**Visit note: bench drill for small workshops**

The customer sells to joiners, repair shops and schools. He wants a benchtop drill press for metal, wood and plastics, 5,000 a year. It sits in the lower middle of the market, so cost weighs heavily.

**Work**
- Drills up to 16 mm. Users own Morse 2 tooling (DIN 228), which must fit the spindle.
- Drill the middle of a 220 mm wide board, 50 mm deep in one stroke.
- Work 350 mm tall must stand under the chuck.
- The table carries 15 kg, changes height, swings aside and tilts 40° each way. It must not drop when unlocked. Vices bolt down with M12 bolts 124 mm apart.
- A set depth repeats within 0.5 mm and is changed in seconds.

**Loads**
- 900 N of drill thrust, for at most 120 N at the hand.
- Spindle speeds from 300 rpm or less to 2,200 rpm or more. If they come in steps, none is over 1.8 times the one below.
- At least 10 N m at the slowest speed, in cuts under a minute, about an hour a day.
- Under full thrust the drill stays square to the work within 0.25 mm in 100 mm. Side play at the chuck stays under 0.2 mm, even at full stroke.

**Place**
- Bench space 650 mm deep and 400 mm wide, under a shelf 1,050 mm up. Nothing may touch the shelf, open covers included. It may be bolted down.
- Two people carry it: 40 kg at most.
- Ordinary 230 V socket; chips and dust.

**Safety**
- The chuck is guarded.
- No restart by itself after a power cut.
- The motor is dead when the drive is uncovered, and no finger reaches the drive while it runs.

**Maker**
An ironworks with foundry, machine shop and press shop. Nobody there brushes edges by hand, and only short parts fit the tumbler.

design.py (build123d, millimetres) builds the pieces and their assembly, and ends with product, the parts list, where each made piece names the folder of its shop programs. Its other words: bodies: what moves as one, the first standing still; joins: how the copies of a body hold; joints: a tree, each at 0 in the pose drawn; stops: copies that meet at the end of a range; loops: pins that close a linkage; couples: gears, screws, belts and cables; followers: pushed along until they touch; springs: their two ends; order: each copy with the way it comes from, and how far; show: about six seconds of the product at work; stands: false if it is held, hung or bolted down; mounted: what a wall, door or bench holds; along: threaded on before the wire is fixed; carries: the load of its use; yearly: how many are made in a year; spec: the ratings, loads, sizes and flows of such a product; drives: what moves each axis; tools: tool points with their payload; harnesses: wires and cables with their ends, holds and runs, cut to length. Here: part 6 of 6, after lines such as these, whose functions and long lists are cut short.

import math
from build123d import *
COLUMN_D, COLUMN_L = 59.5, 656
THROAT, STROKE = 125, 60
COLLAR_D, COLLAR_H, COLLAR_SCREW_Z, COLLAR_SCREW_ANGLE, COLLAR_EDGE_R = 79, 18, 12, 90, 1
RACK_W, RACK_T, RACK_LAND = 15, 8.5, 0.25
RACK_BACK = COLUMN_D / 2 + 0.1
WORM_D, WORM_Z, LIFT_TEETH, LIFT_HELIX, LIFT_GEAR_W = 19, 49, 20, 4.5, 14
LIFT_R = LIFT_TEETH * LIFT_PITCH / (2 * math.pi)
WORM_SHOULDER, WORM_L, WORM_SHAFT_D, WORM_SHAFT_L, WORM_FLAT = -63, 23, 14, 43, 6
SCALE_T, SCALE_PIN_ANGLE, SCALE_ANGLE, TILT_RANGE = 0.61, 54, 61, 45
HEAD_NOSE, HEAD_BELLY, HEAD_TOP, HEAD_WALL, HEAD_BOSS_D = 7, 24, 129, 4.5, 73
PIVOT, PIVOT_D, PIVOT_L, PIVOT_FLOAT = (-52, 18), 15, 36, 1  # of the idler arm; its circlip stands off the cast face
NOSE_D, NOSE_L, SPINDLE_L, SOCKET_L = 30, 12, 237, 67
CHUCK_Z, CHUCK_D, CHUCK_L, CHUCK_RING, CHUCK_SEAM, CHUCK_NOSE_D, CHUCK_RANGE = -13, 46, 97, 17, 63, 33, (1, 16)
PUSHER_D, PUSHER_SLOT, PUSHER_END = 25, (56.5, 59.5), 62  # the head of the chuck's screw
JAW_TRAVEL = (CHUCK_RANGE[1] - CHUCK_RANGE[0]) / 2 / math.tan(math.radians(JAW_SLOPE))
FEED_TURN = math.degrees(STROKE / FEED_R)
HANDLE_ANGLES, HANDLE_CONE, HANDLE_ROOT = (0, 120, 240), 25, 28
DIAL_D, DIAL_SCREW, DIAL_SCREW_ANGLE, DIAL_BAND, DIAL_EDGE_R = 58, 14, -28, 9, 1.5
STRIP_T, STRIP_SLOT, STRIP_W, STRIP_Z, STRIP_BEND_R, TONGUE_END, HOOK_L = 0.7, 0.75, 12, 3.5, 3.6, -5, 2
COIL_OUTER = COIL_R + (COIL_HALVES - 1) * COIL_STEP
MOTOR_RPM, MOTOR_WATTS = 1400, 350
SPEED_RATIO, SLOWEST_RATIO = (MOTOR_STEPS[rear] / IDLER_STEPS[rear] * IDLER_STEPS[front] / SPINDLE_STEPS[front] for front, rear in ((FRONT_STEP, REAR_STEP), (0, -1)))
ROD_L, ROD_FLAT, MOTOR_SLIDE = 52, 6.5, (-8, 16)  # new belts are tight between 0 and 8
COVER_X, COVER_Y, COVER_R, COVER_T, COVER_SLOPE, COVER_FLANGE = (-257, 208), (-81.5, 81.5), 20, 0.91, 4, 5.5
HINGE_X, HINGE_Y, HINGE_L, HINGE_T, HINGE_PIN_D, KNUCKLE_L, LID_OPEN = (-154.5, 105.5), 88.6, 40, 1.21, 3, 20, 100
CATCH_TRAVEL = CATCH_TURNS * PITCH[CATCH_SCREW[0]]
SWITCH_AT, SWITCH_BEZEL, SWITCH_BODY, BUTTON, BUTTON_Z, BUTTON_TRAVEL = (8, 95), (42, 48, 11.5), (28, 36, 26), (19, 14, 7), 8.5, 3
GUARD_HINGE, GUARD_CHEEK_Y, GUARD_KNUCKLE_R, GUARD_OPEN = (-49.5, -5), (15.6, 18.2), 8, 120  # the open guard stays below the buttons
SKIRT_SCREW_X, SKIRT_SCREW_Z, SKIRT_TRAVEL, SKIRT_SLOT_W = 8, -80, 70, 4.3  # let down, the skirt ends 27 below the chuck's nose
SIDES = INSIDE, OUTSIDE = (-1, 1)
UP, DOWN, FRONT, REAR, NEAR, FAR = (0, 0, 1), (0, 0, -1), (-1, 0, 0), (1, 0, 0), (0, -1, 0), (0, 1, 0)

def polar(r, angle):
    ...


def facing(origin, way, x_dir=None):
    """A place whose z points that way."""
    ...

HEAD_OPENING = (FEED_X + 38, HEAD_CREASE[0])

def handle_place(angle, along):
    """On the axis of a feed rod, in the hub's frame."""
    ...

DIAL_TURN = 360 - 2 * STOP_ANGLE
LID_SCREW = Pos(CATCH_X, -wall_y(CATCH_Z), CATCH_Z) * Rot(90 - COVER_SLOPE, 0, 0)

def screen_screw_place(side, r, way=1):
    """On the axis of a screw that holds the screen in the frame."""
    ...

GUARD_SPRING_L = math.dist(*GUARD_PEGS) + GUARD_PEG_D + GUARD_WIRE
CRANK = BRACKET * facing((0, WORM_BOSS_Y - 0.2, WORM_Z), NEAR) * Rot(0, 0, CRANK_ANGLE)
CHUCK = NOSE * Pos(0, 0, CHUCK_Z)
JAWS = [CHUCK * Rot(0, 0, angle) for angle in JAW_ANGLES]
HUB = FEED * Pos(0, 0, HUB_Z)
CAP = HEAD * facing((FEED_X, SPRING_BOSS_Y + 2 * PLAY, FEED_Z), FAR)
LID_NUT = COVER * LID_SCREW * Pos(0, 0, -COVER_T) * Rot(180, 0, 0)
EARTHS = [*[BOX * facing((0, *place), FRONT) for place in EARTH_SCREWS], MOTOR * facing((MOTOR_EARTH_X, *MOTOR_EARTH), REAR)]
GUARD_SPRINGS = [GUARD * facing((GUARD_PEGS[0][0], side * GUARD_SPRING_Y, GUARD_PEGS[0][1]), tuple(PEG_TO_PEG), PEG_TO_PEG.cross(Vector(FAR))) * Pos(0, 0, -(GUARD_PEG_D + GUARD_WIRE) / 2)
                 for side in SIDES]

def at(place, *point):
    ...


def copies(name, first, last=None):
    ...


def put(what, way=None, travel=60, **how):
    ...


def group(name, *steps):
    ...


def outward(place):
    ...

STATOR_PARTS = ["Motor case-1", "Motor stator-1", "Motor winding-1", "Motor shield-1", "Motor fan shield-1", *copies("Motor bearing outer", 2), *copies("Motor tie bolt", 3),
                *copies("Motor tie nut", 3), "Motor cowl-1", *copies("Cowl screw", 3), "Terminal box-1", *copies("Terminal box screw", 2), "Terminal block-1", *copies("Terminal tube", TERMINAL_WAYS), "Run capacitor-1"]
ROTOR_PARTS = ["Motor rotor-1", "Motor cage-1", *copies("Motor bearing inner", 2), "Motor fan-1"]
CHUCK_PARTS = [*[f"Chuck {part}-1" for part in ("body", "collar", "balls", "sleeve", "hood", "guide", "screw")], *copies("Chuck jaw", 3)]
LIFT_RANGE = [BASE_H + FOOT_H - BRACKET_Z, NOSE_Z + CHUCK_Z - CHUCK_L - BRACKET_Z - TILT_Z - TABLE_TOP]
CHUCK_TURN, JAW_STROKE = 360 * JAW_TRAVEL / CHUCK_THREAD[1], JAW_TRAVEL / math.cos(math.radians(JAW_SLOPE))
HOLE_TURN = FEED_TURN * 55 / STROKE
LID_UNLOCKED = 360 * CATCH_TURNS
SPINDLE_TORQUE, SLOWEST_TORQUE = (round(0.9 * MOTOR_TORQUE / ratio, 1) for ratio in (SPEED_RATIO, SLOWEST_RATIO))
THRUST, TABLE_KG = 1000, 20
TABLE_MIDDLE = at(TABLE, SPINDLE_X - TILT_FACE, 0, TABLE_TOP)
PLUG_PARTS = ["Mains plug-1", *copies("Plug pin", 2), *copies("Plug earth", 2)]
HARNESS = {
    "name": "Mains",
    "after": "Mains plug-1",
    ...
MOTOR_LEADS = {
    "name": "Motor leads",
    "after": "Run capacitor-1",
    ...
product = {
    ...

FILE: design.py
    "couples": [
        {"follows": "quill", "drive": "feed", "ratio": STROKE / FEED_TURN, "between": ["Quill-1", "Pinion shaft-1"]},
        # The motor drives the belts, the sleeve and, by its spline, the spindle; they are listed from the spindle back
        {"follows": "spindle pulley", "drive": "spindle", "ratio": 1, "between": ["Drive sleeve-1", "Spindle-1"]},
        {"follows": "idler", "drive": "spindle pulley", "between": ["Idler pulley-1", "Spindle pulley-1"], "belt": "Front belt-1"},
        {"follows": "rotor", "drive": "idler", "between": ["Motor pulley-1", "Idler pulley-1"], "belt": "Rear belt-1"},
        {"follows": "lift gear", "drive": "crank", "ratio": 1 / LIFT_TEETH, "between": ["Lift gear-1", "Worm-1"]},
        {"follows": "table lift", "drive": "lift gear", "ratio": math.radians(LIFT_R), "between": ["Rack-1", "Lift gear-1"]},
        {"follows": "chuck screw", "drive": "chuck", "ratio": JAW_TRAVEL / CHUCK_TURN, "between": ["Chuck screw-1", "Chuck body-1"], "left": True},
    ],
    "loops": [{"between": ["chuck screw", f"jaw {k}"], "type": "slot", "at": at(place, PUSHER_D / 2 - 2, 0, -sum(PUSHER_SLOT) / 2), "axis": list(Plane(place).y_dir), "along": list(Plane(place).x_dir)}
              for k, place in enumerate(JAWS, 1)],
    "followers": [{"joint": "interlock", "between": ["Microswitch plunger-1", "Lid striker-1"], "toward": 1}],
    "stops": [
        {"joint": "quill", "at": 0, "between": ["Buffer ring-1", "Head-1"]},
        {"joint": "quill", "at": STROKE, "between": ["Quill-1", "Guide screw-1"]},
        *[{"joint": "depth dial", "at": end, "between": ["Depth dial-1", "Stop pin-1"]} for end in (0, DIAL_TURN)],
        {"joint": "table lift", "at": LIFT_RANGE[0], "between": ["Table bracket-1", "Column foot-1"]},
        {"joint": "table lift", "at": LIFT_RANGE[1], "between": ["Table-1", "Chuck hood-1"]},
        {"joint": "chuck", "at": 0, "between": ["Chuck screw-1", "Chuck body-1"]},
        {"joint": "chuck", "at": CHUCK_TURN, "between": ["Chuck screw-1", "Chuck guide-1"]},
        {"joint": "table lock", "at": 0, "between": ["Lock screw-1", "Washer M8-1"]},
        *[{"joint": "motor slide", "at": end, "between": ["Motor rod-1", "Motor knob-1"]} for end in MOTOR_SLIDE],
        {"joint": "lid", "at": 0, "between": ["Belt lid-1", "Belt tray-1"]},
        {"joint": "lid", "at": LID_OPEN, "between": ["Belt lid-1", "Tray hinge-1"]},
        {"joint": "lid lock", "at": 0, "between": ["Lid screw-1", "Belt lid-1"]},
        {"joint": "lid lock", "at": LID_UNLOCKED, "between": ["Catch nut-1", "Lid nut-1"]},
        *[{"joint": "guard", "at": end, "between": ["Guard frame-1", "Guard holder-1"]} for end in (0, GUARD_OPEN)],
        *[{"joint": "guard skirt", "at": end, "between": ["Guard skirt-1", "Skirt bolt-1"]} for end in (0, SKIRT_TRAVEL)],
    ],
    "springs": [
        {"copy": "Return spring-1", "from": ["frame", at(CAP, -COIL_OUTER - 2 * STRIP_BEND_R, HOOK_L, STRIP_Z + STRIP_W / 2)], "to": ["feed", at(CAP, TONGUE_END, 0, STRIP_Z + STRIP_W / 2)]},
        *[{"copy": copy, "from": ["quill", at(place)], "to": ["guard", at(place, 0, 0, GUARD_SPRING_L)]} for copy, place in zip(copies("Guard spring", 2), GUARD_SPRINGS)],
    ],
    "joins": [
        *[[a, b, "press"] for a, b in (
            ("Column-1", "Column foot-1"), ("Gear axle-1", "Table bracket-1"), ("Scale pin-1", "Table bracket-1"), ("Scale pin-2", "Table bracket-1"),
            ("Lever pin-1", "Lock lever-1"), ("Lever grip-1", "Lock lever-1"), ("Hub pin-1", "Feed hub-1"), ("Hub pin-1", "Pinion shaft-1"), ("Stop pin-1", "Head-1"),
            ("Column pin-1", "Head-1"), ("Guard pivot-1", "Guard frame-1"), ("Idler pivot-1", "Idler arm-1"), ("Idler axle-1", "Idler arm-1"),
            ("Arbor-1", "Spindle-1"), ("Chuck body-1", "Arbor-1"),  # self-holding tapers, which a drift or wedge parts
            ("Bearing 6005 inner-1", "Spindle-1"), ("Bearing 6005 outer-1", "Quill-1"), ("Bearing 6201 inner-1", "Spindle-1"), ("Bearing 6201 outer-1", "Quill-1"),
            *[(ring, "Drive sleeve-1") for ring in copies("Bearing 6004 inner", 2)], *[(ring, "Idler pulley-1") for ring in copies("Bearing 6201 outer", 2, 3)],
            *zip(copies("Hinge pin", 2), copies("Tray hinge", 2)))],
        *[[tab, "Belt tray-1", "weld"] for tab in (*copies("Tray hinge", 2), "Lid catch-1")],  # spot welds
        *[[tab, "Belt lid-1", "weld"] for tab in (*copies("Lid hinge", 2), "Lid striker-1", "Lid nut-1")],  # spot welds
        *[[a, b, "glue"] for a, b in (("Depth scale-1", "Depth dial-1"), ("Catch nut-1", "Lid screw-1"), *zip(copies("Grip cap", 3), copies("Feed grip", 3)))],
        ["Switch body-1", "Switch box-1", "snap"],
        *[[grip, "Belt tray-1", "snap"] for grip in copies("Cord grip", 2)],
        *[["Guard holder-1", "Quill-1", kind] for kind in ("clamp", "snap")],
    ],
    "order": [
        put("Base-1"),
        group("column", put("Column foot-1"), put("Column-1", UP)),
        put("@column", UP),
        put(copies("Foot lock washer", 4), UP, 30),
        put(copies("Foot bolt", 4), UP, 30),
        group("lock", put("Lock screw-1"), put("Lock lever-1", DOWN), put("Lever pin-1", REAR), put("Lever grip-1", DOWN)),
        group("crank", put("Crank-1"), put("Handle washer-1", NEAR), put("Crank handle-1", NEAR), put("Handle pin-1", NEAR, 90)),
        group("bracket",
              put("Table bracket-1"),
              put("Tilt scale-1", UP),
              *[put(copy, (0, *polar(1, 90 + side * SCALE_PIN_ANGLE)), 20) for copy, side in zip(copies("Scale pin", 2), SIDES)],
              put("Worm-1", path=[[0, WORM_SHAFT_L - WORM_SHOULDER - RACK_BACK - RACK_T - 0.3, 0], [0, 0, 60]]),
              put("Lift gear-1", DOWN),
              put("Gear axle-1", REAR),
              put("Rack-1", path=[[0, 20, 0], [0, 0, 300]]),
              put("Washer M8-1", FAR),
              put("@lock", FAR)),
        put("@bracket", UP, COLUMN_L),
        put("Rack collar-1", UP, 220),
        put("Set screw M6-1", (*polar(1, COLLAR_SCREW_ANGLE), 0)),
        put("@crank", NEAR),
        put("Crank screw-1", outward(CRANK * facing((0, 0, 0), NEAR)), 20),
        put("Table-1", FRONT),
        *[put(copy, path=[[-45, 0, 0], [0, 0, -70]]) for copy in ("Spring washer-1", "Tilt bolt-1")],
        group("sleeve",
              put("Drive sleeve-1"),
              put(["Bearing 6004 inner-1", "Bearing 6004 outer-1"], UP, 90),
              put(["Bearing spacer-1", "Outer spacer-1"], UP, 90),
              put(["Bearing 6004 inner-2", "Bearing 6004 outer-2"], UP, 90)),
        group("quill",
              put("Spindle-1"),
              put(["Bearing 6005 inner-1", "Bearing 6005 outer-1"], UP, SPINDLE_L),
              put("Quill-1", UP, SPINDLE_L),
              put(["Bearing 6201 inner-1", "Bearing 6201 outer-1"], UP, 100),
              put("Circlip 12-1", UP, 100),
              put("Buffer ring-1", UP, SPINDLE_L)),
        group("dial", put("Depth dial-1"), put("Depth scale-1", FAR)),
        group("pinion",
              put("Pinion shaft-1"),
              put("Feed hub-1", NEAR),
              put("Hub pin-1", REAR),
              put("@dial", FAR, 150),
              put("Dial knob-1", outward(HUB * Rot(0, 0, DIAL_SCREW_ANGLE) * Rot(0, 90, 0)))),
        group("idler",
              put("Idler pulley-1"),
              *[put([f"Bearing 6201 inner-{k}", f"Bearing 6201 outer-{k}"], UP) for k in (2, 3)],
              put("Circlip 32-1", UP)),
        group("idler arm", put("Idler arm-1"), put("Idler pivot-1", DOWN), put("Idler axle-1", UP), put("@idler", UP), put("Circlip 12-2", UP)),
        group("motor", put(STATOR_PARTS + ROTOR_PARTS), put("Motor key-1", REAR)),
        group("tray", put("Belt tray-1"), put(copies("Tray hinge", 2), FAR), put("Lid catch-1", FAR, 20)),
        group("lid", put("Belt lid-1"), put(copies("Lid hinge", 2), FAR), put("Lid striker-1", NEAR, 20), put("Lid nut-1", outward(LID_NUT), 20)),
        group("interlock",  # it is wired and shut on the slack of its cable, before it is screwed into the tray
              put("Interlock box-1"),
              put(["Microswitch body-1", "Microswitch plunger-1"], FAR),
              put("Interlock cover-1", FAR),
              put([*copies("Microswitch screw", 2), "Cover screw-1"], FAR)),
        group("switch", put("Switch box-1"), put(["Switch body-1", "Start button-1", "Stop button-1"], FRONT)),
        group("head",
              put("Head-1"),
              put(["Stop pin-1", "Column pin-1"], NEAR),
              put("Pointer-1", NEAR),
              put("Screw M4x8-1", NEAR),
              put("Circlip 42-1", UP),
              put("@sleeve", UP),
              put("Circlip 42-2", UP),
              put("@quill", DOWN, SPINDLE_L),
              put("Guide screw-1", FAR),
              put("Nut M8-1", FAR),
              put("@pinion", NEAR, 130),
              put("Return spring-1", FAR),
              put("Spring cap-1", FAR),
              *[put(nut, FAR) for nut in copies("Cap nut", 2)],
              put(copies("Motor rod", 2), REAR),
              put("Motor knob-1", NEAR),
              put("Motor knob-2", FAR),
              put("Motor plate-1", REAR),
              put(copies("Rod lock washer", 2), REAR),
              put(copies("Rod nut", 2), REAR),  # tightened while the head's bores hold the rods in line
              put("@motor", REAR),
              put(copies("Washer M8", 2, 5), FRONT, 25),
              put(copies("Motor bolt", 4), FRONT, 25),
              put(copies("Foot lock washer", 5, 8), REAR, 12),
              put(copies("Nut M8", 2, 5), REAR, 12),
              *[put(f"{name}-{k}", outward(place)) for k, place in enumerate(EARTHS, 1) for name in ("Earth lock washer", "Earth screw")],
              put(copies("Tray spacer", 4), UP),
              put(copies("Tray pad", 4), UP),
              put("@tray", UP, 100),
              put(copies("Washer M6", 4), UP),
              put(copies("Tray lock washer", 4), UP),
              put(copies("Tray screw", 4), UP),
              put("Earth stud-1", DOWN, 14),
              *[put(copy, UP) for copy in ("Serrated nut-1", "Earth lock washer-5", "Earth nut-1")],
              put("Grommet-1", UP),
              put(copies("Cord grip", 2), DOWN, 20),
              put(PLUG_PARTS, FAR),
              put("Terminal lid-1", REAR),
              put(copies("Terminal lid screw", 4), REAR),
              put("@switch", path=[[-3, 0, 0], [0, 0, -3], [-60, 0, 0]]),  # it is wired on the slack of the cables, which is then drawn back into the tray and clipped
              put(copies("Screw M4x10", 3, 4), FRONT, 80),
              put("@interlock", UP),
              put(copies("Screw M4x10", 2), DOWN, 12),
              put(copies("Lock nut M4", 2), UP),
              put(copies("Cable clip", 3), UP),
              put(copies("Clip screw", 3), DOWN, 14),
              put(copies("Lock nut M5", 3), UP),
              put("@idler arm", UP, 80),
              put("Circlip 15-1", path=[[0, 0, -15], [sum(HEAD_OPENING) / 2 - PIVOT[0], -PIVOT[1], 0], [0, 0, -HEAD_TOP]]),
              put("Spindle pulley-1", UP, 80),
              put("Pulley nut-1", UP),
              put("Motor pulley-1", UP),
              put("Set screw M6-2", REAR, 30),
              put("Rear belt-1", in_place="wound"),  # both are endless, and are laid over the pulleys with the motor slid in
              put("Front belt-1", in_place="wound"),
              put("Catch nut-1", path=[list(Vector(outward(LID_SCREW)) * CATCH_TRAVEL), [0, *polar(30, 90 - COVER_SLOPE)]]),  # the fitter runs it onto its screw with the lid open
              put("@lid", (0, *polar(1, 90 - COVER_SLOPE)), 80),
              put("Lid screw-1", outward(LID_SCREW), 20),
              put(copies("Hinge pin", 2), REAR, 55)),
        put("@head", UP, 240),
        put(copies("Head screw", 2), NEAR, 20),
        group("chuck", put(CHUCK_PARTS), put("Arbor-1", UP)),
        put("@chuck", path=[[0, 0, -80], [-150, 0, 0]]),
        group("screen",
              put("Guard frame-1"),
              put("Guard screen-1", DOWN),
              put("Guard skirt-1", DOWN, 90),
              *[step for k, side in enumerate(SIDES, 1) for step in (
                  put(f"Screw M4x12-{k}", outward(screen_screw_place(side, 0))), put(f"Lock nut M4-{2 + k}", outward(screen_screw_place(side, 0, -1)), 15),
                  put(f"Skirt bolt-{k}", (0, -side, 0), 15), put(f"Wing nut-{k}", (0, side, 0)))]),
        group("guard", put("Guard holder-1"), put("@screen", DOWN), put("Guard pivot-1", NEAR), put("Guard spring-1", NEAR), put("Guard spring-2", FAR)),
        put("@guard", path=[[0, 0, -150], [-180, 0, 0]]),
        put("Holder screw-1", NEAR, 90),
        put("Lock nut M5-4", FAR, 15),
        *[put(f"{name}-{k}", outward(HUB * handle_place(angle, 0)), 25) for k, angle in enumerate(HANDLE_ANGLES, 1) for name in ("Feed rod", "Feed grip", "Grip cap")],
    ],
    "harnesses": [HARNESS, MOTOR_LEADS],
    "drives": [{"joint": "spindle", "by": ["Motor case-1", "Motor rotor-1"], "rated": SPINDLE_TORQUE, "peak": round(1.8 * SPINDLE_TORQUE, 1), "speed": round(6 * MOTOR_RPM * SPEED_RATIO), "brake": False}],  # on the belt steps as drawn
    "tools": [{"on": "Table-1", "at": TABLE_MIDDLE, "payload_kg": TABLE_KG}, {"on": "Chuck body-1", "at": at(CHUCK, 0, 0, -CHUCK_L), "payload_kg": 0.3}],
    "stands": False, "mounted": ["Base-1"],  # by two M10 bolts through its bench holes
    "carries": [{"on": ["Table-1"], "newtons": 10 * TABLE_KG}],
    "show": [
        {"move": {"lock lever": 60, "lid lock": LID_UNLOCKED}, "seconds": 0.3},
        {"move": {"table lock": 120, "lid": LID_OPEN, "guard": GUARD_OPEN}, "seconds": 0.6},
        {"move": {"table swing": 35, "table tilt": TILT_RANGE, "chuck": CHUCK_TURN / 3, "motor slide": -5}, "seconds": 0.7},
        {"move": {"table swing": 0, "table tilt": 0, "chuck": 2 * CHUCK_TURN / 3, "motor slide": 0}, "seconds": 0.6},
        {"move": {"crank": 2880, "lid": 0, "guard": 0, "depth dial": DIAL_TURN - HOLE_TURN}, "seconds": 1.3},
        {"move": {"lock lever": 0, "table lock": 0, "lid lock": 0, "guard skirt": 60, "start": BUTTON_TRAVEL}, "seconds": 0.4},
        {"move": {"start": 0, "feed": HOLE_TURN, "spindle": 1800}, "seconds": 1.6, "steady": True},
        {"move": {"feed": 0, "spindle": 2880}, "seconds": 1, "steady": True},
        {"move": {"stop": BUTTON_TRAVEL, "spindle": 3090}, "seconds": 0.2, "steady": True},
        {"move": {"stop": 0, "spindle": 3240}, "seconds": 0.3},
    ],
    "spec": {
        "size": [500, 320, 838], "grams": 30000, "volts": 230, "watts": 500,
        "work": [{"drive": "feed", "by": "arm", "out": "quill", "travel": STROKE, "newtons": THRUST},
                 {"drive": "crank", "by": "hand", "out": "table lift", "travel": LIFT_RANGE[1] - LIFT_RANGE[0], "newtons": 10 * TABLE_KG}],
        "loads": [{"on": "Table-1", "newtons": THRUST, "way": list(DOWN), "at": TABLE_MIDDLE}, {"joint": "spindle", "newton_metres": SLOWEST_TORQUE}],
        "mates": [["Spindle-1", "MT2 socket"], ["Arbor-1", "MT2 shank"], ["Arbor-1", "B16 arbor"]],
    },
}
